We are a small machine builder making cells to order, one customer at a time. Sheet-metal job shops with a single laser operator want a robot cell that stores sheet, cuts it by laser and sorts the cut parts.

1. Volume is 12 cells a year. This is a middle-priced product: cost matters, but not at the expense of running unattended.
2. It cuts mild steel sheet of 3000 x 1500 mm, 1 to 10 mm thick. Sheet arrives by forklift in packs of up to 2.5 t.
3. At least five packs stay in the cell, and any of them can be called up without a forklift.
4. From pack to sorted part there is no hand work, and the scrap is cleared too. Parts range from 200 x 200 mm up to 80 kg, anywhere on the sheet.
5. The laser waits no more than 30 s between sheets.
6. Parts go onto wooden pallets of 2060 x 1210 mm, with at least two orders kept apart. Full pallets and scrap leave by forklift from a 4 m aisle along one long side.
7. The cell fits a floor of 23 x 13 m beside that aisle, under 7 m of clear height. The floor is concrete and takes anchors. Empty mass is at most 30 t.
8. The customer provides only electricity: 380 V three-phase, 75 kW.
9. People walk and work around the cell while it runs. Guard distances follow ISO 13855 and ISO 13857. Outside the cell, laser radiation stays within class 1.
10. It runs two shifts a day in a dusty hall. Worn parts can be changed without taking frames down.

## Design

**Loads from the brief**

1. **Sheet.** A 10 mm sheet weighs 3 x 1.5 x 0.010 x 7850 = 353 kg. The loader is rated for 500 kg.
2. **Pack.** The cassette under a pack weighs about 0.3 t, so the store moves 2.8 t. It is meant for 3 t, which the shelf runners don't carry yet (5).
3. **Part.** The gripper is rated for 90 kg and weighs about 70 kg itself, so the wrist carries 160 kg.

**Where the packs wait**

4. **A tower, not floor stacks.** Five packs side by side take 5 x 1.56 = 7.8 m. With the table (2.2 m) and scrap bin (1.6 m) that is 11.6 m of the 13, which leaves too little for gaps and guards. A tower of about 3.8 x 4.5 m holds five shelves, and a sixth cassette rides on a cart. The deck is at 5 m and the ladder's cage ends at 6.35 m.
5. **Shelf runners** are 100 x 100 x 12 angle, spanning 2.28 m between columns. Each carries 13.8 kN over 1.44 m: 13.8/8 x (4.56 - 1.44) = 5.4 kN·m, or 185 MPa on 29 cm³, against 235. The cassette bears 70 mm out from the angle's heel and twists it as well, so a load test must settle it. With the factor of 1.5 that steelwork puts on the load, bending alone gives 1.5 x 185 = 278 MPa, so each runner must be fixed at mid-span to the tower's own post, which stands 50 mm behind it.
6. **Moving a cassette.** A chain lift stops at each shelf. An extractor draws the cassette across in two strokes of up to 1320 mm, because one stroke of 2 m would need longer beams on the lift. Two catch bars halfway across take the second stroke. The cart then runs under the loader.

**Lifting sheet, clearing skeleton**

7. **Loader.** A gantry carriage travels 7 m over cart, table and bin. Eighteen 125 mm cups at 0.6 bar hold 13.2 kN, nearly four times the heaviest sheet. The vacuum pump is fed ahead of the safety contactors, so a stop doesn't drop the sheet.
8. **Scissors, not a mast.** A rigid mast for 1.6 m of stroke would be at least 2.5 m long and rise to 5.2 m through the carriage's middle, where the hoist sits. Ropes alone would let the load swing. Four ropes lift and crossed arms guide, all below 3.9 m. The pivot axles are 30 mm 42CrMo4 in bronze bushes.
9. **Forks for the skeleton.** Cups can't hold a sheet full of holes. Two forks with 72 tines in all pass between slats set 75 mm apart. A whole 10 mm sheet puts 48 N on a tine. If it all bears at the tip, that is 48 x 805 / 600 = 64 MPa in S355. Strippers hold the skeleton over the bin while the tines withdraw.

**Cutting without waiting**

10. **Two tables that change places.** With one table, the laser would wait through sorting, clearing and loading. The tables run at 760 and 950 mm, and one chain drive moves both 4.3 m.
11. **Laser.** The head of a 3 kW fibre laser rides on a bridge with 3050 x 1530 mm of travel. Z has 250 mm, which covers both table heights. Bellows cover the X and Y rails.
12. **Cabin.** Walls are 2 mm sheet steel and the window is laser-rated. The tables' port has a fixed apron and an air-driven shutter. The beam is enabled only with the shutter locked. The shutter's cylinder pulls (1257 - 201) x 0.6 = 630 N.

**Reaching every part and every pallet**

13. **An arm on a track.** The bin stands opposite the table, so the nearest pallet's middle is 4.5 m along. A fixed arm of this reach can't serve both. The track gives 12.9 m of travel past three pallets.
14. **Reach.** The sheet's far edge is 3090 mm from the track's middle. With links of 320, 1100 and 1600 mm, a cup head reaches 3140 on the higher table.
15. **Castings.** Base, turret and lower arm are cast iron. Elbow, wrist root and wrist body are A356, because J2 and J3 carry all of their weight. At the elbow tube's throat (172 outside, 144 inside), load and gripper give 160 x 9.81 x 0.74 = 1.2 kN·m, about 5 MPa.
16. **Gripper.** It has two heads of seven cups. Each middle cup is a vacuum zone of its own, for small parts.

**Drives: needed against given**

Ratings are after losses; moving masses are estimates.

- **Lift:** 28 kN of cassette and pack. 72 N·m x 90 / 0.1 m gives 60 kN, leaving 32 for platform and starting.
- **Extractor:** 2820 x 9.81 x 0.2 = 5.5 kN of friction on polyethylene rails; two servos give 7.2.
- **Cart:** about 3.6 t, half of it on the driven axle. Steel wheels grip with about 1800 x 9.81 x 0.15 = 2.6 kN, which starts it at 0.7 m/s²; the motor gives 3.
- **Gantry:** about 2.5 t; 4 kN gives 1.6 m/s².
- **Hoist:** about 1.24 t hung, 12 kN; 26.5 x 75 / 0.084 gives 21 kN.
- **Forks:** a skeleton drags with about 1 kN; each fork has 3.6.
- **Tables:** about 1.5 t on rollers; 6 kN.
- **Laser X:** about 0.3 t; 1.75 kN steady, 5.2 peak. **Y:** about 60 kg; 460 N. **Z:** about 0.1 kN; 730 N.
- **Track:** about 1.7 t; 3.5 kN gives 2 m/s². Tilting by the arm, about 11 kN·m on a 0.98 m gauge, loads three blocks of 77.6 kN each with 11 kN together.
- **J1:** 160 kg at 2.9 m is 1350 kg·m²; 3140 N·m gives 2.3 rad/s², less the arm's own share.
- **J2:** about 8.9 kN·m with the gripper hanging. A balancer (19 kN x 0.26 m at most) leaves about 4.0, against 4.75. Both are estimates to be tested.
- **J3:** 160 x 9.81 x 1.6 = 2.5 kN·m, about 3.6 with the forearm; 29 x 193 x 0.85 = 4.75.
- **J4, J5:** a part on one head is 285 mm off centre: 90 x 9.81 x 0.285 = 250 N·m, against 900.
- **J6:** its axis hangs vertical, so it only starts and stops the load; 500 N·m.

**People around it**

17. **Pallet side.** It must stay open for trucks, so it has a light barrier and two floor scanners. ISO 13855 asks 1600 x 0.6 + 1140 + 100 = 2200 mm. The field reaches 3200 from the arm's zone limit and 2200 from the open fork, which leaves no margin there.
18. **Fence.** It is 2 m high, with slots of 19 mm, for which ISO 13857 asks 120 mm. Zone limits keep arm and fork 150 away.

**Supply and cables**

19. Compressor, dryer, chiller, dust collector and stabiliser are part of the cell. Air is 16 bar for cutting and 6 bar for handling.
20. The robot's leads run in an energy chain of 250 mm radius, 14 times the thickest cable. The laser fibre keeps a 200 mm radius.

**Making, at 12 a year**

- Frames: sawn box section and laser-cut plate, welded. Rail and rack seats are milled after welding.
- Cabin, hoods and trays: laser-cut and bent sheet.
- Arm links: sand-cast, then milled. Patterns pay at this volume; dies don't.
- Shafts, pins and bushes: turned. Wrist spur gears: hobbed, hardened and ground.
- Belt covers: vacuum-formed ABS.
- Bought: reducers, servos, gearmotors, rails, racks, cutting head, laser source, safety devices, cabinets.

**Assembly and service**

1. Level the bed; add tables, bridge and head, then the cabin and its shutter.
2. Lay the cart's track and set the cart on it; erect the tower; add lift, cassettes and station.
3. Lay the track; build the arm from the base outward.
4. Raise the gantry; build carriage, scissors and handler aside, and lower them onto the rails as one.
5. Place plant, fence and cables; teach zone limits; measure stopping times.

Slats lift out by hand. The slag pans go out through the cabin door. With stops and chains off, the tables roll out only 0.5 m, because the gantry's column then stands in the way of their rollers.

**Check against the brief**

1. Volume: suits the processes. Cost: not costed; a priced parts list must show whether it is middle-priced.
2. Sheet: handling met (500 kg). Packs: **missed** until the shelf runners are held at mid-span, then to be tested. Setting packs down from the aisle: **missed**, since the cassette's ribs run parallel to it and the truck's forks can't be drawn out unless the pack brings bearers of its own, for which the fourth shelf has only 27 mm of height. The cassette's top bars must run away from the aisle, with gaps for the forks, over stronger bars that carry the pack across 3.2 m; the strength of both has to be worked out, with only those 27 mm to grow in. Cutting 10 mm: **missed**, since only compressed air is piped to the head, not oxygen, which 3 kW needs at that thickness. An oxygen line must be added; will the buyer keep bottles for it?
3. Five packs: met, six.
4. Parts: reach met, with 50 mm to spare and the arm nearly straight. The 80 kg are to be tested, since J2's margin rests on estimates. Small parts are to be tested. So is thin skeleton, which bridges 460 mm between the forks. Scrap without hand work: **missed** for the slugs and slag that fall through the slats, since their pans are emptied by hand. A conveyor must carry them out of the cabin, its room beside the fume duct to be worked out.
5. Waiting: to be tested. The tables change in about 17 s (4300/330 = 13 s, plus 2.5 s for the shutter, plus ramps), but a sheet of many small parts may take longer to sort than to cut.
6. Two orders: met, three pallets. Forklift removal: **missed**. The bearers of pallets and bin skid run parallel to the aisle, so forks can't enter; both need entry from the long side.
7. Floor: met, 20.4 x 11.6 m. Height: met, 6.35 m. Mass: estimated at 25 t, to be weighed.
8. 380 V: met. Only electricity: **missed** with oxygen in bottles, unless the buyer agrees to them. 75 kW: to be tested. Everything installed adds up to about 98 kW, so the axes must take turns.
9. ISO 13857: met through the mesh; **missed** over the top, where a 2 m fence asks up to 600 mm and the arm and the open fork come to 150. Beside both, the fence must rise to 2.5 m, which asks 100; under the ladder's cage, which hangs down to 2.1 m, it stays at 2 m, with the tower's mesh behind it, whose 25 mm slots must be narrowed to 20 for that. ISO 13855: **missed** round the lift's bay and the station, where the scanner's field reaches 1800 mm and must grow to 2200; elsewhere to be tested, as the stopping times are assumed, and any over 0.6 s needs a deeper field at the open fork. Class 1: to be tested; the shutter leaves two small notches below the cutting planes, and steel baffles must block every straight path through them. The five cabin hatches have key locks but no switches; each needs a safety switch that cuts the beam and stops the drives.
10. Two shifts: life to be tested. Dust: not shown, since only the laser's X and Y rails have bellows; covers for all other rails, and for the racks, must be worked out. Worn parts: met for slats, cups and wrist belts; **missed** for the scissors' bushes, which come out only with the scissors taken down, and for the lower table's inner rollers, which the gantry's column keeps inside their ways. The bushes must sit in the outer arms and, at the top, in the carriage's lugs, to be drawn from outside with the handler propped; the bed's beams need openings to unscrew the rollers through, their place to be worked out.

Trade-offs, and what stays open:

- The scanner field takes 2.1 m of the aisle, so a truck passing close stops arm and loader until someone restarts them. That breaks unattended running: can the buyer keep traffic to the other 1.9 m, or must powered doors close the pallet side?
- With a full load held out level, J2 to J5 exceed their rated torque, though not their peak, so the robot's program must keep a loaded gripper hanging.
- The gripper's hose limits J4 and J6.
- An emergency stop of the gantry loads the scissors hardest; that is to be tested.
- The shelf runners need a load test.
- The bolted site joints of the large frames are still to be detailed.

None of the changes asked for above is in the model that follows yet, and all of them hold up its release.

design.py (build123d, millimetres) builds the pieces and their assembly, and ends with product, the parts list, where each made piece names the folder of its shop programs. Its other words: bodies: what moves as one, the first standing still; joins: how the copies of a body hold; joints: a tree, each at 0 in the pose drawn; stops: copies that meet at the end of a range; loops: pins that close a linkage; couples: gears, screws, belts and cables; cables: drawn only; order: each copy with the way it comes from, and how far; show: about six seconds of the product at work; stands: false if it is held, hung or bolted down; mounted: what a wall, door or bench holds; slings: cloth or cord fast to two bodies; yearly: how many are made in a year; spec: the ratings, loads, sizes and flows of such a product; drives: what moves each axis; tools: tool points with their payload. Part 1 of 9:

FILE: design.py
"""Sheet-metal laser cell: storage tower, gantry loader, shuttle table, laser and a sorting arm on a floor track."""
import math
from bisect import bisect
from collections import defaultdict
from contextlib import contextmanager
from functools import cache
from itertools import accumulate

from build123d import *


# ---------------------------------------------------------------- materials, colours, standard sizes
STEEL, SHEET, SHAFT, IRON = "mild steel S235", "steel DC01", "steel C45", "cast iron"
ALLOY, CAST_ALLOY = "aluminium 6061-T6", "aluminium A356"
BLUE, YELLOW, OCHRE, WHITE, BLACK = "#0c2585 paint", "#d8d400 paint", "#b5a045 paint", "#f4f4f4 paint", "#141414 paint"
SILVER, GREY, DARK, LILAC = "#d2d2d2 paint", "#9a9a9a paint", "#383838 paint", "#b9c0dc paint"
CASSETTE_GREY = "#bcbcbc paint"
UP, DOWN, RIGHT, LEFT, BACK, FRONT = (0, 0, 1), (0, 0, -1), (1, 0, 0), (-1, 0, 0), (0, 1, 0), (0, -1, 0)
BOTH, CUT = (-1, 1), Mode.SUBTRACT
PITCH = {4: 0.7, 5: 0.8, 6: 1, 8: 1.25, 10: 1.5, 12: 1.75, 16: 2, 20: 2.5}  # ISO 261 coarse threads
TAP_DRILL = {4: 3.3, 5: 4.2, 6: 5, 8: 6.8, 10: 8.5, 12: 10.2, 16: 14, 20: 17.5}
CLEAR = {4: 4.5, 5: 5.5, 6: 6.6, 8: 9, 10: 11, 12: 13.5, 16: 17.5, 20: 22}  # ISO 273 medium
HEAD = {4: (7, 3), 5: (8.5, 4), 6: (10, 5), 8: (13, 6), 10: (16, 8), 12: (18, 10), 16: (24, 14), 20: (30, 17)}  # ISO 4762: head, key
KEY = {14: (5, 3), 16: (5, 3), 20: (6, 3.5), 22: (6, 3.5), 25: (8, 4), 30: (8, 4), 35: (10, 5), 40: (12, 5), 50: (14, 5.5), 60: (18, 7)}  # DIN 6885: width, depth in the shaft
# Profile rails: rail width, height, screw, its counterbore's depth, its length; block width, height, length, hole pitch, thread
GUIDE = {25: (23, 22, 6, 9, 25, 48, 40, 84, 35, 6), 35: (34, 29, 8, 12, 30, 70, 55, 112, 50, 8), 45: (45, 38, 12, 17, 40, 86, 70, 139, 60, 10)}
SERVO = {60: (70, 5, 50), 80: (90, 6, 70), 110: (130, 8, 95), 130: (145, 8, 110), 180: (200, 12, 114)}  # by flange: bolt circle, screw, pilot
PILLOW = {40: (49.2, 137, 12, 54, 18, 30), 60: (69.8, 184, 16, 70, 25, 40)}  # UCP208, 212: centre height, bolt pitch, screw, width, foot, screw's length
RAIL_PITCH, RACK_PITCH = {25: 60, 35: 80, 45: 105}, 125  # of the screws, as rails and racks are sold
WAY_STOCK, SKIM = 5, 2  # what is milled off a strip, and off a tube, after welding; what is left beside the seat is its shoulder
RACK = {2: 24, 3: 29}  # a square rack's side, by module
MESH = 0.5  # teeth of bought sets are left out: the pitch faces stand this far apart
PRESS, SEAT = 0.03, 0.02  # interference of a press fit, and of a bearing in its seat
RIVET_HOLE, CABLE_HOLE, HUB_BOSS, SET_SCREW = 9, 70, 22, 12
PINION_BOSS, PINION_SCREW = 12, 7
CHAIN, TAB = 40, (125, 40, 10)
BUFFER, OVERRUN, STOP_HOLE = 60, 5, 65  # a buffer's length, how far past the end of the travel it is met, and its height on a stop plate
FIBRE_BEND = 200  # the delivery fibre's least radius


def row(count, pitch, middle=0):
    return [middle + (i - (count - 1) / 2) * pitch for i in range(count)]


def pitched(length, pitch, end=20):
    """As many places as go into the length."""
    return row(int((length - 2 * end) // pitch) + 1, pitch)


def butted(middles, places, length):
    """The places of strips that lie end to end, as far as a rail of that length reaches."""
    return [middle + x for middle in middles for x in places if abs(middle + x) < length / 2 - 15]


def grid(xs, ys, zs):
    xs, ys, zs = (v if isinstance(v, (list, tuple)) else [v] for v in (xs, ys, zs))
    return [(x, y, z) for x in xs for y in ys for z in zs]


def pair(half, middle=0):
    return [middle - half, middle + half]


def ring(count, d, z=0, first=0):
    turns = [math.radians(first + 360 * i / count) for i in range(count)]
    return [(d / 2 * math.cos(a), d / 2 * math.sin(a), z) for a in turns]


# ---------------------------------------------------------------- sizes: robot track
TRACK_Y, TRACK_START, TRACK_GAUGE = 2510, -2275, 980
TRACK_LENGTHS = (3400, 3880)  # each of the two sections has two lengths a side, since the tube comes in lengths of 6 m
TRACK_BEAM, TRACK_STRIP, TRACK_TIE = (120, 160, 8), (140, 20), (60, 100, 4)
TRACK_STRIP_IN = 15  # the strip lies so far inside its rail, to take the rack too
TRACK_CLEAR, TRACK_FOOT_PITCH, TRACK_FOOT_END, TRACK_FOOT_Y, TRACK_LUG_Z, TRACK_GLAND = 40, 920, 165, 600, 90, 150
TRACK_LENGTH = 2 * sum(TRACK_LENGTHS)
TRACK_TOP = TRACK_CLEAR + TRACK_BEAM[1] + TRACK_STRIP[1]
TRACK_END, TRACK_SWITCH, TRACK_EARTH = 25, 92, (200, 60)  # the end plates; the limit switches lie so far from them
TRACK_BUFFER = (100, 80)
TRACK_RACK_Y, TRACK_PINION = 65, 108  # the rack lies this far inside the far rail; module 3, 36 teeth
SADDLE_X, SADDLE, SADDLE_BLOCKS = 1900, (1440, 1100, 40), (-585, 0, 585)
SADDLE_TOP = TRACK_TOP + GUIDE[45][6] + SADDLE[2]
TRACK_MOTOR = (-610, TRACK_GAUGE / 2 - TRACK_RACK_Y - RACK[3] / 2 - MESH - TRACK_PINION / 2)
ARM_BOLTS = [(x, y, 0) for u, v in ((300, 200), (200, 300)) for x in pair(u) for y in pair(v)]  # eight M20
TRACK_MIDDLES = [TRACK_START + sum(TRACK_LENGTHS[:k]) * 2 + (i + 0.5) * length for k, length in enumerate(TRACK_LENGTHS) for i in (0, 1)]
# Every rail's strip is in lengths that go on the milling table
TRACK_STRIPS = [row(4, length / 2, sum(TRACK_MIDDLES[2 * k:2 * k + 2]) / 2) for k, length in enumerate(TRACK_LENGTHS)]
TRACK_SCREWS, TRACK_RACK_SCREWS = ([middle + x - TRACK_START - TRACK_LENGTH / 2 for middles, length in zip(TRACK_STRIPS, TRACK_LENGTHS) for middle in middles for x in pitched(length / 2, pitch, 30)] for pitch in (RAIL_PITCH[45], RACK_PITCH))
TRACK_CHAIN, TRACK_CHAIN_ROOM, TRACK_CHAIN_Z, TRACK_BEND = 90, (50, 75), 168, 250  # the energy chain lies on its side in the trough
TROUGH, TRACK_TOW = (1100, 2 * TRACK_BEND + TRACK_CHAIN + 10, 70), -600
TRACK_LEADS = {"track": 14, "J1": 14, "J2": 14, "J3": 14}, {"J4": 10, "J5": 10, "gripper": 18, "J6": 10, "air": 12}  # the chain's two layers

# ---------------------------------------------------------------- sizes: gantry and loader
COLUMN, FOOT_T, CAP_T = (200, 200, 8), 25, 20
GANTRY_X, GANTRY_LENGTH, GANTRY_CAP, GANTRY_PROPS = 2175, 9600, 3130, (5915, 6525)  # the props: left, right
GANTRY_EARTH, GANTRY_TOW, GANTRY_TROUGH, GANTRY_CHAIN_X, GANTRY_BEND = (-180, 0), -700, (6100, 3158), -2110, 200
PORTAL, PORTAL_TOP, PORTAL_KNEE, PORTAL_BOLTS = (150, 150, 6), 3750, 150, 105
RUNWAY, RUNWAY_X, RUNWAY_LENGTH, RUNWAY_STRIP = (250, 150, 8), 1960, 4900, (15, 120)  # two lengths a side
RUNWAY_TOP = GANTRY_CAP + RUNWAY[0] + RUNWAY_STRIP[0]
RUNWAY_RACK, RACK_STRIP, RUNWAY_STRIP_LENGTH = 2 * RUNWAY_LENGTH - 300, (40, 10), 2 * RUNWAY_LENGTH / 5
RUNWAY_STRIPS, RUNWAY_HOLES = row(5, RUNWAY_STRIP_LENGTH), [pitched(RUNWAY_STRIP_LENGTH, pitch, 30) for pitch in (RAIL_PITCH[35], RACK_PITCH)]
TROLLEY_Y, TROLLEY_RANGE = 7690, (1010, 8010)  # from past the middle of the bin to past the cart
TROLLEY_X, TROLLEY_DEEP, TROLLEY_BEAM, TROLLEY_Z = 1785, 770, (150, 200, 5), 3390  # half its length and depth; its underside
TROLLEY_TOP, TROLLEY_TIE, TROLLEY_BLOCKS = TROLLEY_Z + TROLLEY_BEAM[1], (200, 100, 4), 620
RUNWAY_STOPS = [y + s * (TROLLEY_DEEP + OVERRUN + BUFFER) for s, y in zip(BOTH, TROLLEY_RANGE)]  # they keep the motor off the portal and the open fork off the fence
RUNWAY_RAIL, RUNWAY_RAIL_Y = RUNWAY_STOPS[1] - RUNWAY_STOPS[0] - 60, sum(RUNWAY_STOPS) / 2
RUNWAY_SCREWS = butted([y + GANTRY_LENGTH / 2 - RUNWAY_RAIL_Y for y in RUNWAY_STRIPS], RUNWAY_HOLES[0], RUNWAY_RAIL)
RUNWAY_RACK_SCREWS = butted(RUNWAY_STRIPS, RUNWAY_HOLES[1], RUNWAY_RACK)
TRAVEL_PINION, TRAVEL_Z, TRAVEL_Y = 120, 3420, -TROLLEY_DEEP - 15 - PILLOW[40][0]
HOOD, HOOD_MIDDLE, HOOD_BEVEL, HOOD_FOOT, DECK_PLATE = (3500, 750, 245), 1030, 40, 28, 3  # the middle sections' length
TRUCK_OUT, TRUCK_HIGH, TRUCK_WEB = 55, 110, 10
HOIST_TIES, HOIST_Z, DRUM, ROPE, ROPE_X, ROPE_Y = 1200, TROLLEY_TOP + 20 + PILLOW[60][0], 160, 8, 1400, 320
HANDLER, HANDLER_TOP, HANDLER_LENGTH = (80, 80, 6), 1550, 2900
CUP_X, CUP_Y, CUP_BAR, CUP_BELOW = (-1400, -820, -230, 230, 820, 1400), (-440, 0, 440), (20, 80), 220
SHEET_SENSOR = (CUP_X[-1], -200)
STRINGER, STRINGER_LENGTH, STRINGERS = (50, 50, 3), 2100, (100, 700, 810)
STRIPPERS, STRIPPER_T = (463, 988), 10  # they hang between the tines and the table's slats
CHANNEL = (63, 40, 5)
SCISSOR, SCISSOR_ARM, SCISSOR_X, SCISSOR_Y, AXLE, BUSH = (80, 40, 4), 1840, -820, (197, 240), 30, 36  # y: the inner and the outer arms
SCISSOR_BRACE, AXLE_HALF, JOURNAL, ROLLER_SEAT = (50, 50, 6), SCISSOR_Y[1] + SCISSOR[1] / 2, (25, 16), ROPE_Y - 28  # a roller's journal, and its shoulder's y
SCISSOR_LOW, SCISSOR_HIGH = HANDLER_TOP + CHANNEL[0] / 2, TROLLEY_Z - HANDLER[0] - CHANNEL[0] / 2
SCISSOR_RISE = (SCISSOR_HIGH - SCISSOR_LOW) / 2
SCISSOR_SPAN = math.sqrt(SCISSOR_ARM ** 2 - SCISSOR_RISE ** 2)
HOIST_RANGE = (-1100, 500)  # at the lowest, the cups press on the lower table
FORK_OUT, FORK_STROKE, FORK_ARMS, FORK_ARM, FORK_ARM_LENGTH, FORK_BLOCKS = 1980, 900, (-730, 610), (80, 60, 8), 2420, 410
FORK_ARM_TOP, FORK_BAR, FORK_Z = HANDLER_TOP - HANDLER[1] - GUIDE[25][6], (60, 60, 4), 1110
SLAT_PITCH, TINES, TINE = 75, 18, (25, 850, 12)  # open, the tines straddle the laser bed
FORK_PINION, FORK_MOTOR_Y, FORK_RACK = 60, -600, 1400  # servo, pinion and rack are the same as the extractor's
FORK_RACK_Z = FORK_ARM_TOP + SKIM - FORK_ARM[0] / 2
FORK_PINION_Z = FORK_RACK_Z + RACK[2] / 2 + MESH + FORK_PINION / 2
FORK_SCREWS, FORK_RACK_SCREWS, FORK_RACK_Y = pitched(FORK_ARM_LENGTH - 20, 2 * RAIL_PITCH[25]), pitched(FORK_RACK, RACK_PITCH), FORK_MOTOR_Y - FORK_STROKE / 2
FORK_ARM_Y = FORK_ARM_LENGTH / 2 - FORK_OUT + FORK_BAR[0] / 2
FORK_STOP = 32  # the stop at an arm's end stands so far over the rail's seat

# ---------------------------------------------------------------- sizes: storage tower, lift, station and cart
TOWER_X, TOWER_HALF, TOWER_ROWS, TOWER_TOP, TOWER_PEAK = -5435, 1780, (4920, 6720, 9200), 5000, 5140
TOWER_BEAM, TOWER_SILL, TOWER_GIRTS, TOWER_BRACE = (150, 200, 6), 460, (1680, 3290), 3570  # heights of the beams' middles
TOWER_SPAN, TOWER_INSIDE = 2 * TOWER_HALF - 200, TOWER_HALF - 100
BAY, RACK_BAY = (b - a - 200 for a, b in zip(TOWER_ROWS, TOWER_ROWS[1:]))
SCREEN = ((RACK_BAY - 150) / 2, TOWER_GIRTS[1] - TOWER_GIRTS[0] - 200)
DECK_T, DECK_BACK, JOIST, JOIST_X, INNER_JOIST_X, POST_BRACKET = 4, 8800, (100, 80, 4), 1200, 480, 200
RAILING, RAILING_POST, RAILING_HIGH, RAILING_RAILS, RAILING_LENGTH, KICK = (30, 30, 3), (40, 40, 3), 1040, (1025, 760, 495), 1160, 230
RAILING_X, RAILING_Y, RAILING_ENDS, RAILING_BEND, KICK_GAP = 1700, 8720, (8150, 6990), 180, 430
FRONT_RAILING, SIDE_RAILING = (930, TOWER_ROWS[0] + 95), (1560, 6040)  # their middles
LADDER_X, LADDER_Y, LADDER_WIDE, LADDER_FOOT, LADDER_LENGTH, HOOP_PITCH, RUNG_PITCH = -1965, 7195, 620, 1630, 4720, 700, 280
HANDRAIL, HANDRAIL_REACH, HANDRAIL_POST, HANDRAIL_BEND = (25, 25, 2), 620, (355, 1150), 80  # the post: from the stile, and down
COLLAR, COLLAR_Z, SPLICE, SPLICES, CHAIN_GUARD = (300, 25), 4900, (100, 300, 10), (1500, 3090), (260, 160, 100)
DECK_COVER, DECK_COVERS = (280, 445, 25), ((-1470, 7040), (-90, 5270))
RUNNER, DEEP_RUNNER, PASS_LINE, LIFT_LINE = (100, 60, 8), (100, 100, 12), 760, 470  # the deep one spans freely under 3000 kg; the lift is parked below the pass line
SHELVES, SHELF_Y = (1950, 2470, 2990, 3870, 4270), 7830  # the extractor passes over the brace to the fourth
CASSETTE, CASSETTE_SIDE, CASSETTE_TIE, CASSETTE_TOP = (3300, 1560), (60, 60, 4), (80, 40, 6), 130
CASSETTE_STEP, CASSETTE_RIBS, NOSE_PLATE, CASSETTE_PADS = 40, (*pair(150), *pair(410), *pair(490)), (230, 25), (-1150, -400, 400, 1150)
SLIDE_STRIP, STRIP_SCREWS, STRIP_SINK = (50, CASSETTE_TOP - CASSETTE_SIDE[1] - CASSETTE_TIE[1]), pair(500), 18
CASSETTE_PITCH, CASSETTE_INSIDE = (CASSETTE[0] - CASSETTE_TIE[0]) / 4, CASSETTE[1] - 2 * CASSETTE_SIDE[0]
LIFT_Y, LIFT_BLOCKS, LIFT_RAIL, LIFT_STROKE, LIFT_TOP = 5830, (190, 690), 4500, SHELVES[-1] - LIFT_LINE, 830
LIFT_FACE = TOWER_ROWS[1] - 100 - 20  # where the rails lie
LIFT_BACK = LIFT_FACE - GUIDE[45][6]
LIFT_SHAFT, LIFT_SPROCKET, CHAIN_X, LIFT_IDLER_Z = (6450, TOWER_TOP - TOWER_BEAM[1] - 20 - PILLOW[60][0]), 200, 1930, 170  # the shaft's y and z
LIFT_BEARING_X = CHAIN_X - 85  # close behind the sprockets, under the bay beams' outer webs
LIFT_BUFFER_Y, LIFT_SWITCH = -175, LIFT_TOP + LIFT_STROKE + 10  # from the middle columns; the height of the final limit switch
TOWER_EARTH = (150, 0)
LIFT_HOLES, ANCHOR_Z, ANCHOR_PINS, CHAIN_STRANDS = pitched(LIFT_RAIL / 2, RAIL_PITCH[45], 30), 690, 50, 31.9
LIFT_SCREWS = butted(pair(LIFT_RAIL / 4), LIFT_HOLES, LIFT_RAIL)
EXTRACTOR_X, EXTRACTOR_Z, EXTRACTOR_LENGTH, EXTRACTOR_STROKE, DOG_Y, DOG_STROKE = 1430, LIFT_LINE - 150, 1500, 660, 715, 50
EXTRACTOR_PLATE, EXTRACTOR_OVERRUN, EXTRACTOR_STOP_Z = 55, 2, EXTRACTOR_Z + 5  # half the motor plate, which the stops meet so far past the stroke; their lower edge
DOG_BODY, DOG_SCREWS = 60, grid(0, pair(27), pair(20))
EXTRACTOR_BEAM_Z, EXTRACTOR_RACK_Z = EXTRACTOR_Z - SKIM + FORK_ARM[0] / 2, EXTRACTOR_Z + 53
EXTRACTOR_PINION_Z = EXTRACTOR_RACK_Z - RACK[2] / 2 - MESH - 30
STATION_LEGS, STATION_TIES, STATION_TUBE = (2900, 4580), (3100, 4330), (100, 100, 5)
STATION_Y, STATION_LENGTH, STATION_X = sum(STATION_LEGS) / 2, STATION_LEGS[1] - STATION_LEGS[0] + STATION_TUBE[0], TOWER_INSIDE - 30
PIN, PIN_TIP, PIN_STROKE, PIN_BODY, PIN_BRACKET = 50, 960, 200, (100, 250), (220, 230, 20)  # the pins stand 3010 apart, for a pack of 3000 sheets
PIN_SCREWS = grid(pair(41), pair(70, -130), 0)
CART_Y, CART_GAUGE, CART_RAILS, CART_RAIL_LENGTH = 7900, 1400, (-4925, -475), 4450
CART_WHEEL, CART_RAIL_TOP, CART_AXLES, CART_SIDE, CART_LENGTH, CART_TUBE = 160, 130, 1100, 610, 2900, (80, 80, 4)
CART_BEARING, WHEEL_PLAY = 628, 2.5  # the bearings stand close behind the wheels; the room between flange and rail
STOP_T, WHEEL_KEY, WHEEL_KEYWAY = 20, (50, 8), 23.3  # the key: length, height; the keyway from the axis, DIN 6885
CART_BOX, CART_BOX_LOW, CART_STILES, CART_TRIM = (2600, 475, 95), 190, (-1270, -90, 90, 1270), (60, 30, 3)  # the extractor passes its ends
CART_AXLE_Z = CART_RAIL_TOP + CART_WHEEL / 2
CART_LOW = CART_AXLE_Z + PILLOW[40][0] + 15
CART_CHAIN_Y, CART_TROUGH, CART_BEND, CART_TOW = -100, CART_RAIL_TOP - 50, 100, -CART_LENGTH / 2 - 85  # the energy chain lies in trays on the track's ties, and turns behind the cart
CART_CHAIN_Z = CART_TROUGH + 22
CART_POST = PASS_LINE - RUNNER[2] - CART_LOW - 3 * CART_TUBE[1]

# ---------------------------------------------------------------- sizes: shuttle tables, laser and cabin
LASER_Y, BED_INSIDE, BED_BEAM, BED_TOP, BED_ENDS = 4850, 1000, (100, 300, 10), 690, (-1720, 1940, 6400)
BED_Y, BED_LEGS, BED_LEG = BED_INSIDE + BED_BEAM[0] / 2, ((-1480, 150, 1780), row(4, 1380, 4170)), (100, 100, 10)
BED_EARTH, SLAG_PAN = (82, 45), (1370, 700, 80)
FUME_DUCT, FUME_X, FUME_Z, FUME_OUTLET, FUME_HOSE, FUME_SPIGOT = (1790, 400, 240), 4200, 240, 3100, 200, 60
SHUTTLE_STROKE, TABLE_LENGTH, TABLE_SIDE, TABLE_Y, TABLE_ROLLERS, ROLLER = 4300, 3200, 20, 940, row(4, 1030), 52
# Both tables roll below the bed's top edge, so that the forks can comb either; the upper one stands on deep sides
TABLE_ANGLE, LOW_ROLLERS = (40, 30, 5), 650
ANGLE_Z = LOW_ROLLERS + CHANNEL[0] / 2
LOWER_DECK, UPPER_DECK = (760, LOW_ROLLERS, 70), (950, ANGLE_Z + TABLE_ANGLE[2] + ROLLER / 2, 180)  # the slats' tips, the rollers' axes, the sides' depth
SIDE_BELOW, TABLE_STOP, STOP_BLOCK, STOP_SCREWS, STOP_RISE = 80, TABLE_ROLLERS[-1] + ROLLER / 2, (140, 30, 100), (45, 125), 20
SLATS, SLAT, SLAT_TOOTH, SLAT_BEARERS = 41, (1600, 70, 3), 40, (-600, 0, 600)
SHUTTLE_Z, SHUTTLE_SPROCKET, SHUTTLE_ENDS, CHAIN_LUG = 660, 80, (-1660, 6150), 14
WAY_X, WAY_LENGTH, WAY_BEAM, WAY_STRIP, WAY_RAIL_Y, WAY_RACK_Y = 4100, 4200, (100, 300, 10), (140, 15), 1025, 1090
WAY_TOP, LASER_TRAY_Z = BED_TOP + WAY_BEAM[1] + WAY_STRIP[1], 700
BRIDGE_X, BRIDGE_RANGE, BRIDGE_BLOCKS, BRIDGE_LENGTH, BRIDGE_PINION = WAY_X, (-1580, 1470), 200, 2160, 80
BRIDGE_HALF, CROSS_HALF, BELLOWS_LUG, BELLOWS_Y, BELLOWS_SCREWS = 260, 160, 24, 1060, pair(10)
BRIDGE_MOTOR_Y = WAY_RACK_Y + RACK[2] / 2 + MESH + BRIDGE_PINION / 2
BRIDGE_BEAM, CROSS_RAIL, CROSS_RACK_X = (200, 200, 10), 1900, 40
BRIDGE_Z = WAY_TOP + GUIDE[35][6] + 20 + BRIDGE_BEAM[1] / 2
WAY_HOLES = [pitched(WAY_LENGTH / 2, pitch) for pitch in (RAIL_PITCH[35], RACK_PITCH)]
WAY_SCREWS, WAY_RACK_SCREWS = (butted(pair(WAY_LENGTH / 4), places, WAY_LENGTH - 200) for places in WAY_HOLES)
CROSS_SCREWS, CROSS_RACK_SCREWS = pitched(CROSS_RAIL, RAIL_PITCH[25]), pitched(CROSS_RAIL, RACK_PITCH)
CROSS_RANGE, CROSS_RAILS, CROSS_BLOCKS, CROSS_SEAT = 765, 60, 115, BRIDGE_BEAM[0] / 2 - SKIM
CROSS_FACE = CROSS_SEAT + GUIDE[25][6]
CROSS_PINION_X = CROSS_RACK_X - RACK[2] / 2 - MESH - 30
RAM_FACE, RAM_RAILS, RAM_BLOCKS, RAM_STROKE, RAM_TOP = CROSS_FACE + 20, 50, (1340, 1440), 250, 1590
WAY_STOP_T, WAY_BUFFER, CROSS_BUFFER = 30, (60, GUIDE[35][6] + 10), (140, 35)  # the buffers: out and up from the way's side and seat, and from the bridge's middle and top
CROSS_CHAIN_Z, CROSS_CHAIN_X = BRIDGE_Z - 58, -160  # the lower run of the cross slide's energy chain
CABIN_X, CABIN_BAY, CABIN_END, CABIN_HALF, CABIN_HIGH, PANEL_T, PANEL_DEEP = 1965, 1470, 555, 1450, 2350, 2, 50
CABIN_PLINTH, CABIN_BELT, CABIN_ROOF, HATCH, HATCH_Z = 100, (1130, 1250), 40, (1040, 560), 700
CABIN_INSIDE, CABIN_FRONT, CABIN_EAVES = CABIN_HALF - PANEL_DEEP, CABIN_X + 3 * CABIN_BAY + CABIN_END, CABIN_HIGH - CABIN_ROOF
HATCH_T, HATCH_LAP, HATCH_OPEN, HINGE_OUT, HINGE_UP, HINGES, LATCH, LATCH_X = 3, 35, 110, 7, 9, pair(180), (40, 110), HATCH[0] / 2 - 70
ROOF_BOX, FRONT_SILL, BEVEL_FRONT, LAMP_AT = (270, 270, 330), 200, 45, (5490, 2250)
# Two leaves run on two rails, one in front of the other, and both go into the pocket behind the console pillar
DOOR, DOOR_DEEP, DOOR_GAP, DOOR_Y, POCKET, PILLAR_DEEP = (960, 2095), 90, 15, -340, 420, 310
PILLAR_WIDE, PILLAR_HIGH = CABIN_HALF - 3 * PANEL_T - POCKET, CABIN_HIGH - 3 * PANEL_T  # its edges land inside the bends of wall and roof
DOOR_ENDS, DOOR_SHUT = (DOOR[0] / 2 - CABIN_HALF, CABIN_HALF - 30 - DOOR[0] / 2), POCKET + 25 - DOOR[0] / 2  # of the leaves' middles
DOOR_HEADER, HEADER_Z, DOOR_RAIL_X, DOOR_BLOCKS, HANGER = (100, 120, 8), 2120, 25, 190, (790, 6)
SILL_GLAND, SILL_EARTH, TABLE_PORT, DOOR_PADS = -200, -50, 900, (15, 30)
PORT_HALF, PORT_TOP, APRON_TOP, APRON_LIP = BED_INSIDE + BED_BEAM[0] + 30, CABIN_PLINTH + TABLE_PORT, 600, 40  # the tables pass over the apron
SHUTTER, SHUTTER_Z, SHUTTER_STROKE, SHUTTER_GAP, SHUTTER_PLAY = (2460, 490, 3), 805, 500, 3, 1.5  # its middle when shut; round the bed; in its guides
SHUTTER_OFF, SHUTTER_TOP, SHUTTER_LOCK = CHANNEL[2] + SHUTTER_PLAY, SHUTTER_Z + SHUTTER[1] / 2, (-PORT_HALF - 40, 900)
AIR_RAM, AIR_RAM_AXIS, AIR_RAM_NOSE, AIR_RAM_FOOT = (54, SHUTTER_STROKE + 105), 36, 56, 4  # the shutter's cylinder: side and length, centre height, rod left out
SHUTTER_WASHER = 4  # one on each side of its top lip
AIR_RAM_Z, AIR_RAM_SCREWS = SHUTTER_TOP + SHUTTER_WASHER + SHUTTER_STROKE + AIR_RAM_NOSE, grid(pair(18), pair(AIR_RAM[1] / 2 + 28, AIR_RAM[1] / 2), 0)

# ---------------------------------------------------------------- sizes: sorting arm and gripper
J2_OUT, J2_UP, LOWER_ARM, ELBOW_OFFSET, FOREARM, WRIST = 320, 650, 1100, 220, 1600, 220  # a cup head reaches 3140 from the track, past the sheet's far edge
POSE = {"J1": -34, "J2": 5, "J3": 6, "J5": 79}  # from +x; forward of upright; below square; flange down
# Cycloidal reducers: case flange, its thickness, spigot, height, case bolts (circle, count, size), output flange, its bolts, bore
J1_GEAR, J2_GEAR = (440, 30, 380, 110, (412, 12, 12), 345, (270, 12, 16), 138), (370, 30, 310, 95, (342, 12, 12), 270, (210, 12, 16), 0)
J3_GEAR, J4_GEAR = J2_GEAR, (250, 18, 200, 60, (226, 8, 8), 150, (120, 8, 10), 62)
J5_GEAR, J6_GEAR = (208, 15, 168, 45, (190, 8, 8), 126, (100, 8, 10), 20), (170, 20, 136, 50, (154, 12, 6), 100, (62, 8, 10), 0)
SPIGOT, PILOT, SLIP, STOCK = 8, 5, 0.05, 4  # depths of the reducers' two pilots, their play, and the stock on cast faces
BASE_FOOT, BASE_SEAT, BASE_WALL, BASE_PLATE = 720, 185, 35, 32
TURRET_SEAT, TURRET_DISC, TURRET_DECK, J1_MOTOR = BASE_SEAT + J1_GEAR[3], 510, 345, (-150, 0)
GEAR_FACE, MOTOR_FACE, MOTOR_TAP = 105, 60, 25  # J2 and J3: to the right and to the left of the middle plane; the depth of the motors' threads
ARM_SEAT, ARM_WALL, ARM_COVER = -65, 30, 62  # across the lower arm, from its widest line
ARM_PLANE = GEAR_FACE + J2_GEAR[3] - ARM_SEAT
# Rows of the lofted links: place along, two edges across, two edges along the mould's pull, fullness, parting
TURRET_ROWS = [(315, -52, 235, -106, 115, 4, 0), (420, -48, 330, -98, 85, 4, 0), (520, 10, 465, -92, 58, 5, 0), (640, 115, 520, -92, 52, 5, 0), (850, 120, 520, -92, 52, 5, 0)]
TURRET_ROOM = [(335, -34, 215, -84, 92, 4, 0), (420, -30, 300, -78, 66, 4, 0), (520, 40, 435, -70, 36, 5, 0), (640, 142, 498, -68, 28, 5, 0), (826, 144, 496, -68, 28, 5, 0)]
ARM_ROWS = [(-180, -180, 180, -60, 55, 5, 0), (50, -180, 180, -60, 55, 5, 0), (300, -140, 140, -64, 105, 4, 0), (600, -118, 118, -62, 125, 3.5, 0), (880, -125, 125, -60, 92, 4, 0), (1070, -160, 160, -60, 55, 5, 0), (1260, -160, 160, -60, 55, 5, 0)]
ARM_ROOM = [(-160, -160, 160, -31, 38, 5, 0), (50, -160, 160, -31, 38, 5, 0), (300, -122, 122, -46, 86, 4, 0), (600, -101, 101, -46, 108, 3.5, 0), (880, -108, 108, -42, 73, 4, 0), (1070, -142, 142, -31, 38, 5, 0), (1242, -142, 142, -31, 38, 5, 0)]
PIN_SHANK, BALANCER_PIN = 40, 30
CRANK, CRANK_FACE, BALANCER_BACK, BALANCER_Y, BRACKET_AT, BRACKET_FACE, BRACKET_T = 260, -40, 800, 200, (50, 440), 105, 40
BRACKET_BOSSES = ((0, 0, 130, 100), (185, -20, 90, 56))  # the turret's two seats for the bracket: place on it, diameter, bolt circle
BRACKET_SCREWS = [(u + x, v + y) for u, v, _, circle in BRACKET_BOSSES for x, y, _ in ring(4, circle, 0, 45)]
ELBOW_BACK, ELBOW_WEB, ELBOW_FRONT = -215, -140, 920
MOTOR_PLATE, WRIST_MOTORS, GEAR_MODULE, GEAR_TEETH, GEAR_WIDE = 20, {"J4": 90, "J5": 210, "J6": 330}, 2, (30, 60), 16
GEAR_SPACING = GEAR_MODULE * sum(GEAR_TEETH) / 2
GEAR_X = {"J6": ELBOW_BACK + 4, "J5": ELBOW_BACK + 22, "J4": ELBOW_BACK + 40}
DRIVE_TUBES = {"J4": (50, 41), "J5": (35, 26)}
ROOT_SEAT, APEX, BEVEL = ELBOW_FRONT + J4_GEAR[3] - FOREARM, {"J5": -324, "J6": -232}, (38, 26, 12)  # from J5; a bevel's heel, toe and hub
J5_TUBE_END = FOREARM + APEX["J5"] - BEVEL[1]
BUSH_SEATS = {"J4": (GEAR_X["J4"], GEAR_X["J4"] + 25), "J5": (J5_TUBE_END - 25, J5_TUBE_END)}
QUILL, QUILL_END, QUILL_SEAT = (70, 62), APEX["J5"] - 56, 30  # it carries the J5 tube's bearing close behind the bevel
# The wrist's fork, and the room in it: place along, half width, half height, fullness
ROOT_ROWS = [(-640, 85, 85, 2), (-590, 84, 84, 2), (-520, 82, 78, 2.2), (-460, 98, 80, 2.6), (-400, 135, 86, 3.2), (-320, 150, 90, 3.5), (-160, 150, 90, 3.5), (0, 150, 90, 3.5)]
ROOT_ROOM = [(-594, 44, 44, 2), (-570, 69, 69, 2), (-520, 68, 64, 2.2), (-460, 74, 66, 2.6), (-400, 80, 72, 3.2), (-320, 80, 76, 3.5), (-215, 80, 76, 3.5), (-192, 73, 69, 3.5), (-183, 54, 50, 3.5)]
CHEEK_IN, CHEEK_OUT, CHEEK_RIM, THROAT, BELT_ROOM = 93, 105, 122, -78, 120  # the belts run in pockets in its cheeks
CARTRIDGE, CARTRIDGE_SCREWS, PULLEY, BELT_WIDE = 80, ring(4, 96), 61, 20
COVER_T, COVER_HIGH, COVER_WIDE, COVER_SCREWS = 2, 17, 144, grid(pair(120, APEX["J5"] / 2), pair(67), 0)
PULLEY_Y, BODY_SEAT, BODY_SIDE, NOSE = CHEEK_OUT + 8, CHEEK_IN - J5_GEAR[3], -88, WRIST - 20 - J6_GEAR[3]
FLANGE_PIN, FLANGE_FLOOR, BACKLASH = 10.01, 6, 0.1
TENSIONER, TENSIONER_AT = 40, (APEX["J6"] / 2, 8.5)
CHANGER, CHANGER_BOLTS, GRIPPER_BEAM = 150, ring(4, 90, 0, 45), (790, 170, 20)
MODULE_X, MODULE_HEAD, MODULE_STROKE, MODULE_GUIDES, MODULE_BOLTS = 285, (220, 130, 230), 120, 75, grid(pair(85), pair(54), 0)
STAR_Z, STAR_T, STAR_CUPS, STAR_BOLTS, STAR_CUP, EJECTORS = -660, 15, 340, grid(pair(45), pair(25), 0), 110, grid(pair(125), -50, 0)
CUP_PORT = 6  # the cups' ports lie so far under the star, since the yoke covers the middle stem

# ---------------------------------------------------------------- sizes: bin, pallets and plant
BIN, BIN_AT, BIN_T, SKID_HIGH = (3100, 1620, 690), (30, 1040), 4, 140
PALLET, PALLET_BOARDS, PALLETS_X, PALLETS_Y = (2060, 1210, 130), 10, row(3, 2645, 7195), 650
TRAY_X, TRAY_Y, TRAY, DUCT, DUCTS = -2570, 1780, (1680, 200, 50), (60, 100, 2), ((3130, 1000), (12420, 1700))
TRAY_T, CROSS_ARM, CROSS_CORNER = 2, 240, 55  # the tray's cross lies at the end of the track
# Bought units: the middle on the floor; length, width, height
SWITCH_CABINET, STABILISER = ((9040, 3975), (1280, 930, 1700)), ((12305, 3850), (770, 600, 1530))
SOURCE, CHILLER = ((9995, 4005), (490, 610, 700)), ((11085, 3805), (590, 590, 970))
DESK, STORE_DESK = ((-3720, -630), (540, 570, 1250)), ((-3720, 80), (540, 600, 1600))
CELL_CABINET, CONTROLLER, TRANSFORMER = ((-3740, 1150), (470, 1100, 1910)), ((-2820, 750), (500, 840, 1050)), ((-2820, 1260), (500, 170, 1050))
COLLECTOR, COMPRESSOR, DRYER = ((4410, 9550), (980, 1040, 2000)), ((6110, 9630), (1120, 940, 1040)), ((6790, 9980), (230, 500, 660))
COMPRESSOR_POST, COMPRESSOR_LID, FILTER_BAY, FILTERS, FILTER_Y = 130, 110, (280, 430), row(4, 125, 6680), 9670
TANK_AT, TANK, RECEIVER_AT, RECEIVER = (6430, 9560, 1500), (820, 2120), (8220, 9560), (820, 1900)
REGULATOR_AT, REGULATOR = Rot(0, 0, 135) * Pos(RECEIVER[0] / 2 + 100, 0, 700), (140, 70, 60)  # behind the receiver
TANK_SADDLES, TANK_FOOT, TANK_CRADLES, TANK_CRADLE = (-680, -20), 12, pair(530, -20), (210, 740, 535)  # a cradle: width, length, its top over the axis
TANK_SCREWS = grid(TANK_SADDLES, pair(320), 0)
CASE_WALL, GLAND, GLAND_Z = 8, 90, 170  # the units' insides are left out

# ---------------------------------------------------------------- sizes: fence
FENCE_PITCH, FENCE_HIGH, FENCE_ORIGIN, FENCE_POST, FENCE_FOOT = 840, 2000, (2545, -810), (60, 60, 5), 12
PANEL_Z, PANEL_HIGH, PANEL_LUGS, LUG_HOLE = 1045, 1800, 1832, 6.4
PANEL_MESH, PANEL_WIRE = (22, 100), 3  # slots under 20 wide, for the safety distance of 120 by ISO 13857
FENCE_RUNS = [[(11, 0), (12, 0), (12, 5), (6, 5)], [(-6, 0), (-7, 0), (-7, 9)], [(0, 9), (0, 13), (-12, 13), (-12, 9)]]  # corners, in pitches
BARRIER, BARRIER_X = PANEL_LUGS + 28, [FENCE_ORIGIN[0] + i * FENCE_PITCH + s * FENCE_POST[0] / 2 for i, s in ((-6, 1), (11, -1))]
NARROW_PITCH, BAY_BARRIER_Y, SCAN_HIGH = 360, 70, 150  # from the far run's first post toward the cabin; from the column's middle; the scanners' plane
# Scanners, by place and the way they look: at both ends of the pallet side, beside the cabin's doors, and at the station's corner
SCANNERS = [*[((x, FENCE_ORIGIN[1] - 200), FRONT) for x in BARRIER_X], ((7725, 3500), BACK), ((TOWER_X - STATION_X - 270, STATION_LEGS[0] - 200), (-1, -1, 0))]


# ---------------------------------------------------------------- the list of pieces
PIECES, SHAPES, THREADS = {}, {}, []


def listed(make, entry):
    name = make.__name__[5:].replace("_", " ").capitalize()

    @cache
    def build():
        THREADS.clear()
        part = make()
        if THREADS and "bought" in entry:
            entry["threads"] = list(THREADS)
        return part

    build.name, PIECES[name], SHAPES[name] = name, entry, build
    return build


def made(finish, material=STEEL, **more):
    return lambda make: listed(make, {"folder": make.__name__[5:], "material": material, "finish": finish, **more})


def bought(what, kg, finish="steel", material="steel", **more):
    return lambda make: listed(make, {"bought": what, "grams": round(kg * 1000), "finish": finish, "material": material, **more})


# ---------------------------------------------------------------- features, used inside a BuildPart
def at(x=0, y=0, z=0, up=UP, along=None):
    """A place: the piece's z points to up, its x to along."""
    return Plane((x, y, z), along or (BACK if abs(Vector(up).X) > 0.9 else RIGHT), up).location


def block(x0, x1, y0, y1, z0, z1, mode=Mode.ADD):
    with Locations(((x0 + x1) / 2, (y0 + y1) / 2, (z0 + z1) / 2)):
        Box(abs(x1 - x0), abs(y1 - y0), abs(z1 - z0), mode=mode)


def blocks(middles, x, y, z, mode=Mode.ADD):
    with Locations(*middles):
        Box(x, y, z, mode=mode)


def rods(points, way, d, length, mode=Mode.ADD):
    with Locations(*[at(*p, way) for p in points]):
        Cylinder(d / 2, length, align=(Align.CENTER, Align.CENTER, Align.MIN), mode=mode)


def disc(d, z0, z1, mode=Mode.ADD):
    rods([(0, 0, min(z0, z1))], UP, d, abs(z1 - z0), mode)


def holes(points, way, d, depth):
    rods(points, way, d, depth, CUT)


def thread(points, way, m, length, male=False):
    THREADS.extend({"male": male, "d": m, "pitch": PITCH[m], "from": list(p), "to": list(Vector(p) + Vector(way) * length)} for p in points)


def taps(points, way, m, depth):
    holes(points, way, m, depth)
    thread(points, way, m, depth)


def blind_taps(points, way, m, depth):
    """The tap drill goes two pitches further than the thread."""
    taps(points, way, m, depth)
    holes(points, way, TAP_DRILL[m], depth + 2 * PITCH[m])

def studs(points, way, m, length):
    rods(points, way, m, length)
    thread(points, way, m, length, True)


def prism(corners, thickness, plane=Plane.XY, mode=Mode.ADD):
    """An outline of corners (u, v) or (u, v, radius), raised from the plane."""
    with BuildSketch(plane) as sketch:
        with BuildLine():
            Polyline(*[c[:2] for c in corners], close=True)
        make_face()
        for u, v, radius in (c for c in corners if len(c) > 2):
            fillet(sketch.vertices().sort_by_distance((u, v, 0))[0], radius)
    extrude(sketch.sketch, thickness, dir=plane.z_dir, mode=mode)


def oblong(x0, x1, y0, y1, *radius):
    return [(x0, y0, *radius), (x1, y0, *radius), (x1, y1, *radius), (x0, y1, *radius)]


def spun(profile, place=Location(), mode=Mode.ADD):
    """A profile of (diameter, z), turned about the place's z."""
    with BuildSketch(Plane(place * Location(Plane.XZ))) as sketch:
        with BuildLine():
            Polyline(*[(d / 2, z) for d, z in profile], close=True)
        make_face()
    revolve(sketch.sketch, Axis(place.position, Plane(place).z_dir), mode=mode)


SECTION_PLANE = {"X": Plane.YZ, "Y": Plane.ZX, "Z": Plane.XY}


def stock(axis, length, size, kind="box"):
    """A length of section, centred on the origin. size: along the next axis, along the one after, wall."""
    w, h, wall = (*size, 0)[:3]
    with BuildSketch(SECTION_PLANE[axis]) as sketch:
        if kind == "box" and wall:
            RectangleRounded(w, h, 1.5 * wall)
            RectangleRounded(w - 2 * wall, h - 2 * wall, 0.5 * wall, mode=CUT)
        elif kind == "round":
            Circle(w / 2)
            if wall:
                Circle(w / 2 - wall, mode=CUT)
        elif kind == "angle":  # its heel lies on the axis
            Rectangle(w, h, align=Align.MIN)
            with Locations((wall, wall)):
                Rectangle(w, h, align=Align.MIN, mode=CUT)
        elif kind == "channel":  # its back lies on the axis
            Rectangle(w, h, align=(Align.CENTER, Align.MIN))
            with Locations((0, wall)):
                Rectangle(w - 2 * wall, h, align=(Align.CENTER, Align.MIN), mode=CUT)
        else:
            Rectangle(w, h)
    extrude(sketch.sketch, length / 2, both=True)


def sawn(axis, length, size, kind="box"):
    with BuildPart() as piece:
        stock(axis, length, size, kind)
    return piece.part


def plate(corners, thickness, *drilled):
    """A flat piece on z = 0, with rows of through holes (diameter, points)."""
    with BuildPart() as piece:
        prism(corners, thickness)
        for d, points in drilled:
            holes([(*p[:2], 0) for p in points], UP, d, thickness)
    return piece.part


def tray(x, y, depth, t, sides="NSEW", gap=1):
    """A sheet x by y over all, on z = 0, with flanges bent up at an inner radius of 1.5 thicknesses, and open corners."""
    bend = 2.5 * t
    x0, x1, y0, y1 = (s * (v / 2 - bend * (k in sides)) for s, v, k in ((-1, x, "W"), (1, x, "E"), (-1, y, "S"), (1, y, "N")))
    block(x0, x1, y0, y1, 0, t)
    spans = {"E": (x1, y0, y1, "SN", 0), "N": (y1, -x1, -x0, "EW", 90), "W": (-x0, -y1, -y0, "NS", 180), "S": (-y0, x0, x1, "WE", 270)}
    for edge, a, b, ends, turn in (spans[k] for k in sides):
        a, b = a + gap * (ends[0] in sides), b - gap * (ends[1] in sides)
        with BuildSketch(Plane(Rot(0, 0, turn) * Location(Plane.XZ.offset(-b)))) as flange:
            with BuildLine():
                Polyline((edge + bend, bend), (edge + bend, depth), (edge + bend - t, depth), (edge + bend - t, bend))
                RadiusArc((edge + bend - t, bend), (edge, t), bend - t)
                Line((edge, t), (edge, 0))
                RadiusArc((edge, 0), (edge + bend, bend), -bend)
            make_face()
        extrude(flange.sketch, b - a, dir=Plane(Rot(0, 0, turn) * Location(Plane.XZ)).z_dir)


def fold(edge, low, high, t, *legs):
    """A flange on a sheet's edge, which runs along the place's y. legs: (angle up, inner radius, flat[, what the flat gains at each end, at 45 degrees])."""
    for angle, radius, flat, *gains in legs:
        centre = t + radius if angle > 0 else -radius
        with BuildSketch(Plane(edge * Location(Plane.YZ))) as section, Locations(((low + high) / 2, t / 2)):
            Rectangle(high - low, t)
        revolve(section.sketch, Axis((edge * Pos(0, 0, centre)).position, Plane(edge).y_dir * -angle), abs(angle))
        edge = edge * Pos(0, 0, centre) * Rot(0, -angle, 0) * Pos(0, 0, -centre)
        side = [(0, 0), *[(g, g) for g in gains], (flat, sum(gains))]
        prism([(u, low - g) for u, g in side] + [(u, high + g) for u, g in side[::-1]], t, Plane(edge))
        edge = edge * Pos(flat, 0, 0)


def bevelled_tray(x, y, depth, bevel, t, sides, foot=0, lid=""):
    """A channel whose two flanges go over a chamfer. foot: a lip that is bent outward at their ends. lid: the end that a square flange closes."""
    r, back = 1.5 * t, 2.5 * t * math.tan(math.radians(22.5))
    legs = [(45, r, bevel * math.sqrt(2) - 2 * back), (45, r, depth - bevel - back - (r + t) * bool(foot)), *[(-90, r, foot - r)] * bool(foot)]
    x0, x1, y0, y1 = (s * (v / 2 - (bevel + back) * (k in sides) - (r + t) * (k == lid)) for s, v, k in ((-1, x, "W"), (1, x, "E"), (-1, y, "S"), (1, y, "N")))
    block(x0, x1, y0, y1, 0, t)
    spans = {"E": (x1, y0, y1, "SN", 0), "N": (y1, -x1, -x0, "EW", 90), "W": (-x0, -y1, -y0, "NS", 180), "S": (-y0, x0, x1, "WE", 270)}
    for k in sides + lid:
        edge, a, b, ends, turn = spans[k]
        a, b = a + t * (ends[0] in sides + lid), b - t * (ends[1] in sides + lid)
        fold(Rot(0, 0, turn) * Pos(edge, 0, 0), a, b, t, *([(90, r, depth - r - t, bevel + t)] if k == lid else legs))


def milled_seats(length, *faces):
    """Seats of rails and racks, along x at each place's z = 0. faces: (place, stock, seats (from y, to y), tapped rows (thread, places along, y, depth))."""
    for where, above, seats, tapped in faces:
        for y0, y1 in seats:
            prism(oblong(-length / 2, length / 2, y0, y1), above, Plane(where), CUT)
        for m, xs, y, depth in tapped:
            taps([tuple((where * Pos(x, y, above)).position) for x in xs], tuple(-Plane(where).z_dir), m, above + depth)


def rail_strip(length, size, *faces):
    """Flat bar along x, of that size under its seats."""
    wide, thick = size
    with BuildPart() as piece:
        block(-length / 2, length / 2, -wide / 2, wide / 2, -thick / 2, thick / 2 + WAY_STOCK)
        milled_seats(length, *faces)
    return piece.part


def keyway(d, z0, z1):
    w, deep = KEY[d]
    block(d / 2 - deep, d, -w / 2, w / 2, z0, z1, CUT)


def keyed_bore(d, z0, z1):
    """The bore of a bought hub, with the parallel key that comes in it."""
    w, deep = KEY[d]
    disc(d, z0, z1, CUT)
    block(d / 2 - deep, d / 2 + 0.5, -w / 2, w / 2, z0, z1)


# ---------------------------------------------------------------- families of bought units
def cap_screw(m, length):
    with BuildPart() as screw:
        disc(HEAD[m][0], 0, m)
        disc(m, -length, 0)
        with BuildSketch(Plane.XY.offset(m)):
            RegularPolygon(HEAD[m][1] / 2, 6, major_radius=False)
        extrude(amount=-m / 2, mode=CUT)
    return screw.part


def rail_section(size, play=0):
    w, h = GUIDE[size][:2]
    half = [(w / 2, -play), (w / 2, 0.45 * h), (0.37 * w, 0.58 * h), (0.37 * w, 0.68 * h), (w / 2, 0.8 * h), (w / 2, h + play)]
    return [(y + play, z) for y, z in half] + [(-y - play, z) for y, z in half[::-1]]


def rail(size, length, screws_at):
    """A profile rail along x."""
    h, m, sink = GUIDE[size][1:4]
    with BuildPart() as piece:
        prism(rail_section(size), length, Plane.YZ.offset(-length / 2))
        holes(grid(screws_at, 0, h), DOWN, CLEAR[m], h)
        holes(grid(screws_at, 0, h), DOWN, HEAD[m][0] + 2, sink)
    return piece.part


def block_holes(size, x, y, z=0):
    return grid(pair(GUIDE[size][8] / 2, x), pair(GUIDE[size][8] / 2, y), z)


def rail_block(size):
    w, h, length, _, m = GUIDE[size][5:]
    with BuildPart() as piece:
        block(-0.37 * length, 0.37 * length, -w / 2, w / 2, 0.15 * h, h)
        block(-length / 2, length / 2, 1 - w / 2, w / 2 - 1, 0.15 * h, h - 2)  # end caps and wipers
        prism(rail_section(size, 0.05), length, Plane.YZ.offset(-length / 2), CUT)
        taps(block_holes(size, 0, 0, h), DOWN, m, 2 * m)
    return piece.part


def rack(module, length, screws_at):
    """A rack along x that lies on z = 0; its teeth look to -y."""
    side = RACK[module]
    with BuildPart() as piece:
        block(-length / 2, length / 2, -side / 2, side / 2, 0, side)
        holes(grid(screws_at, 0, side), DOWN, CLEAR[8], side)
        holes(grid(screws_at, 0, side), DOWN, 15, 9)
    return piece.part


def hub_boss(bore, z):
    """Stands on z, and is tapped opposite the key for the set screw that keeps the hub in its place on a long shaft."""
    disc(bore + 2 * SET_SCREW, z, z + HUB_BOSS)
    disc(bore, z, z + HUB_BOSS, CUT)
    holes([(0, 0, z + HUB_BOSS / 2)], LEFT, 8, bore)
    thread([(-bore / 2 - SET_SCREW, 0, z + HUB_BOSS / 2)], RIGHT, 8, SET_SCREW)


def hub(d, width, bore):
    """A pinion, pulley or wheel on z = 0, drawn at its pitch diameter."""
    with BuildPart() as piece:
        disc(d, 0, width)
        keyed_bore(bore, 0, width)
        hub_boss(bore, width)
    return piece.part


def servo_bore(bore, depth):
    """Keyed, and tapped opposite the key for a set screw."""
    keyed_bore(bore, 0, depth)
    holes([(0, 0, PINION_SCREW)], LEFT, 8, bore + 2)
    thread([(-bore / 2 - SET_SCREW, 0, PINION_SCREW)], RIGHT, 8, SET_SCREW)


def servo_pinion(d, width, bore):
    """Its boss stands on z = 0, toward the motor; the teeth are drawn at their pitch diameter."""
    with BuildPart() as piece:
        disc(bore + 2 * SET_SCREW, 0, PINION_BOSS)
        disc(d, PINION_BOSS, PINION_BOSS + width)
        servo_bore(bore, PINION_BOSS + width)
    return piece.part


def keyed_shaft(d, length):
    with BuildPart() as piece:
        disc(d, -length / 2, length / 2)
        keyway(d, -length / 2, length / 2)
    return piece.part


def servo_holes(side, x=0, y=0, z=0):
    return [(x + u, y + v, z) for u, v, _ in ring(4, SERVO[side][0], 0, 45)]


def servo_case(side, length, shaft, gearbox=0):
    """A brake servo behind its flange at z = 0: gearbox, stator, brake, encoder cap and two plugs."""
    _, m, pilot = SERVO[side]
    half, back = side / 2, -gearbox - length
    with BuildPart() as piece:
        prism(oblong(-half, half, -half, half, side / 20), 1.5 * m, Plane.XY.offset(-1.5 * m))
        disc(pilot, 0, 3)
        if gearbox:
            disc(0.9 * side, -gearbox, 0)
        prism(oblong(-half, half, -half, half, side / 6), 0.85 * length, Plane.XY.offset(back + 0.15 * length))
        disc(0.7 * side, back, back + 0.15 * length)
        rods(grid(0, half - 1, [back + 0.25 * length, back + 0.45 * length]), BACK, 0.16 * side, 16)
        holes(servo_holes(side, z=-1.5 * m), DOWN, HEAD[m][0] + 4, gearbox + length)
        holes(servo_holes(side), DOWN, CLEAR[m], 1.5 * m)
        disc(shaft + 0.1, back + 0.2 * length, 3, CUT)
        disc(0.55 * side + 1, back + 0.35 * length - 0.1, -gearbox - 0.15 * length + 0.1, CUT)
    return piece.part


def servo_rotor(side, length, shaft, out, gearbox=0):
    back = -gearbox - length
    with BuildPart() as piece:
        disc(shaft, back + 0.2 * length + 1, out)
        disc(0.55 * side, back + 0.35 * length, -gearbox - 0.15 * length)
        keyway(shaft, 3, out)
    return piece.part


def gearmotor_holes(size, x=0, y=0, z=0):
    return grid(pair(0.36 * size, x), pair(0.36 * size, y), z)


def gearmotor_case(size, bore, motor, length):
    """A shaft-mounted gearbox on its face at z = 0, with the brake motor beside the shaft, toward +y."""
    deep, offset = 0.7 * size, (motor + bore) / 2 + 30
    with BuildPart() as piece:
        prism(oblong(-size / 2, size / 2, -size / 2, offset + motor / 2, size / 8), deep)
        rods([(0, offset, deep)], UP, 0.92 * motor, length)
        for z in row(6, length / 10, deep + 0.4 * length):  # cooling ribs
            rods([(0, offset, z)], UP, motor, length / 20)
        rods([(0, offset, deep + 0.78 * length)], UP, motor, 0.22 * length)  # brake and fan cowl
        blocks([(0, offset + motor / 2, deep + 0.3 * length)], 0.5 * motor, 60, 0.25 * length)  # terminal box
        disc(bore + 20.1, 0, deep, CUT)
        disc(0.6 * size + 1, 19.9, deep - 19.9, CUT)
        taps(gearmotor_holes(size), UP, 12, 24)
    return piece.part


def gearmotor_sleeve(size, bore):
    with BuildPart() as piece:
        disc(bore + 20, 1, 0.7 * size)
        disc(0.6 * size, 20, 0.7 * size - 20)
        keyed_bore(bore, 1, 0.7 * size)
    return piece.part


def pillow_housing(d):
    """The shaft runs along z; the foot looks to -y."""
    high, pitch, m, wide, foot, _ = PILLOW[d]
    with BuildPart() as piece:
        block(-pitch / 2 - 1.5 * m, pitch / 2 + 1.5 * m, -high, foot - high, -wide / 2, wide / 2)
        disc(2 * high - 2, -wide / 3, wide / 3)
        disc(d + 16.1, -wide, wide, CUT)
        disc(d + 26, -8.1, 8.1, CUT)
        holes(grid(pair(pitch / 2), -high, 0), BACK, CLEAR[m], foot)
    return piece.part
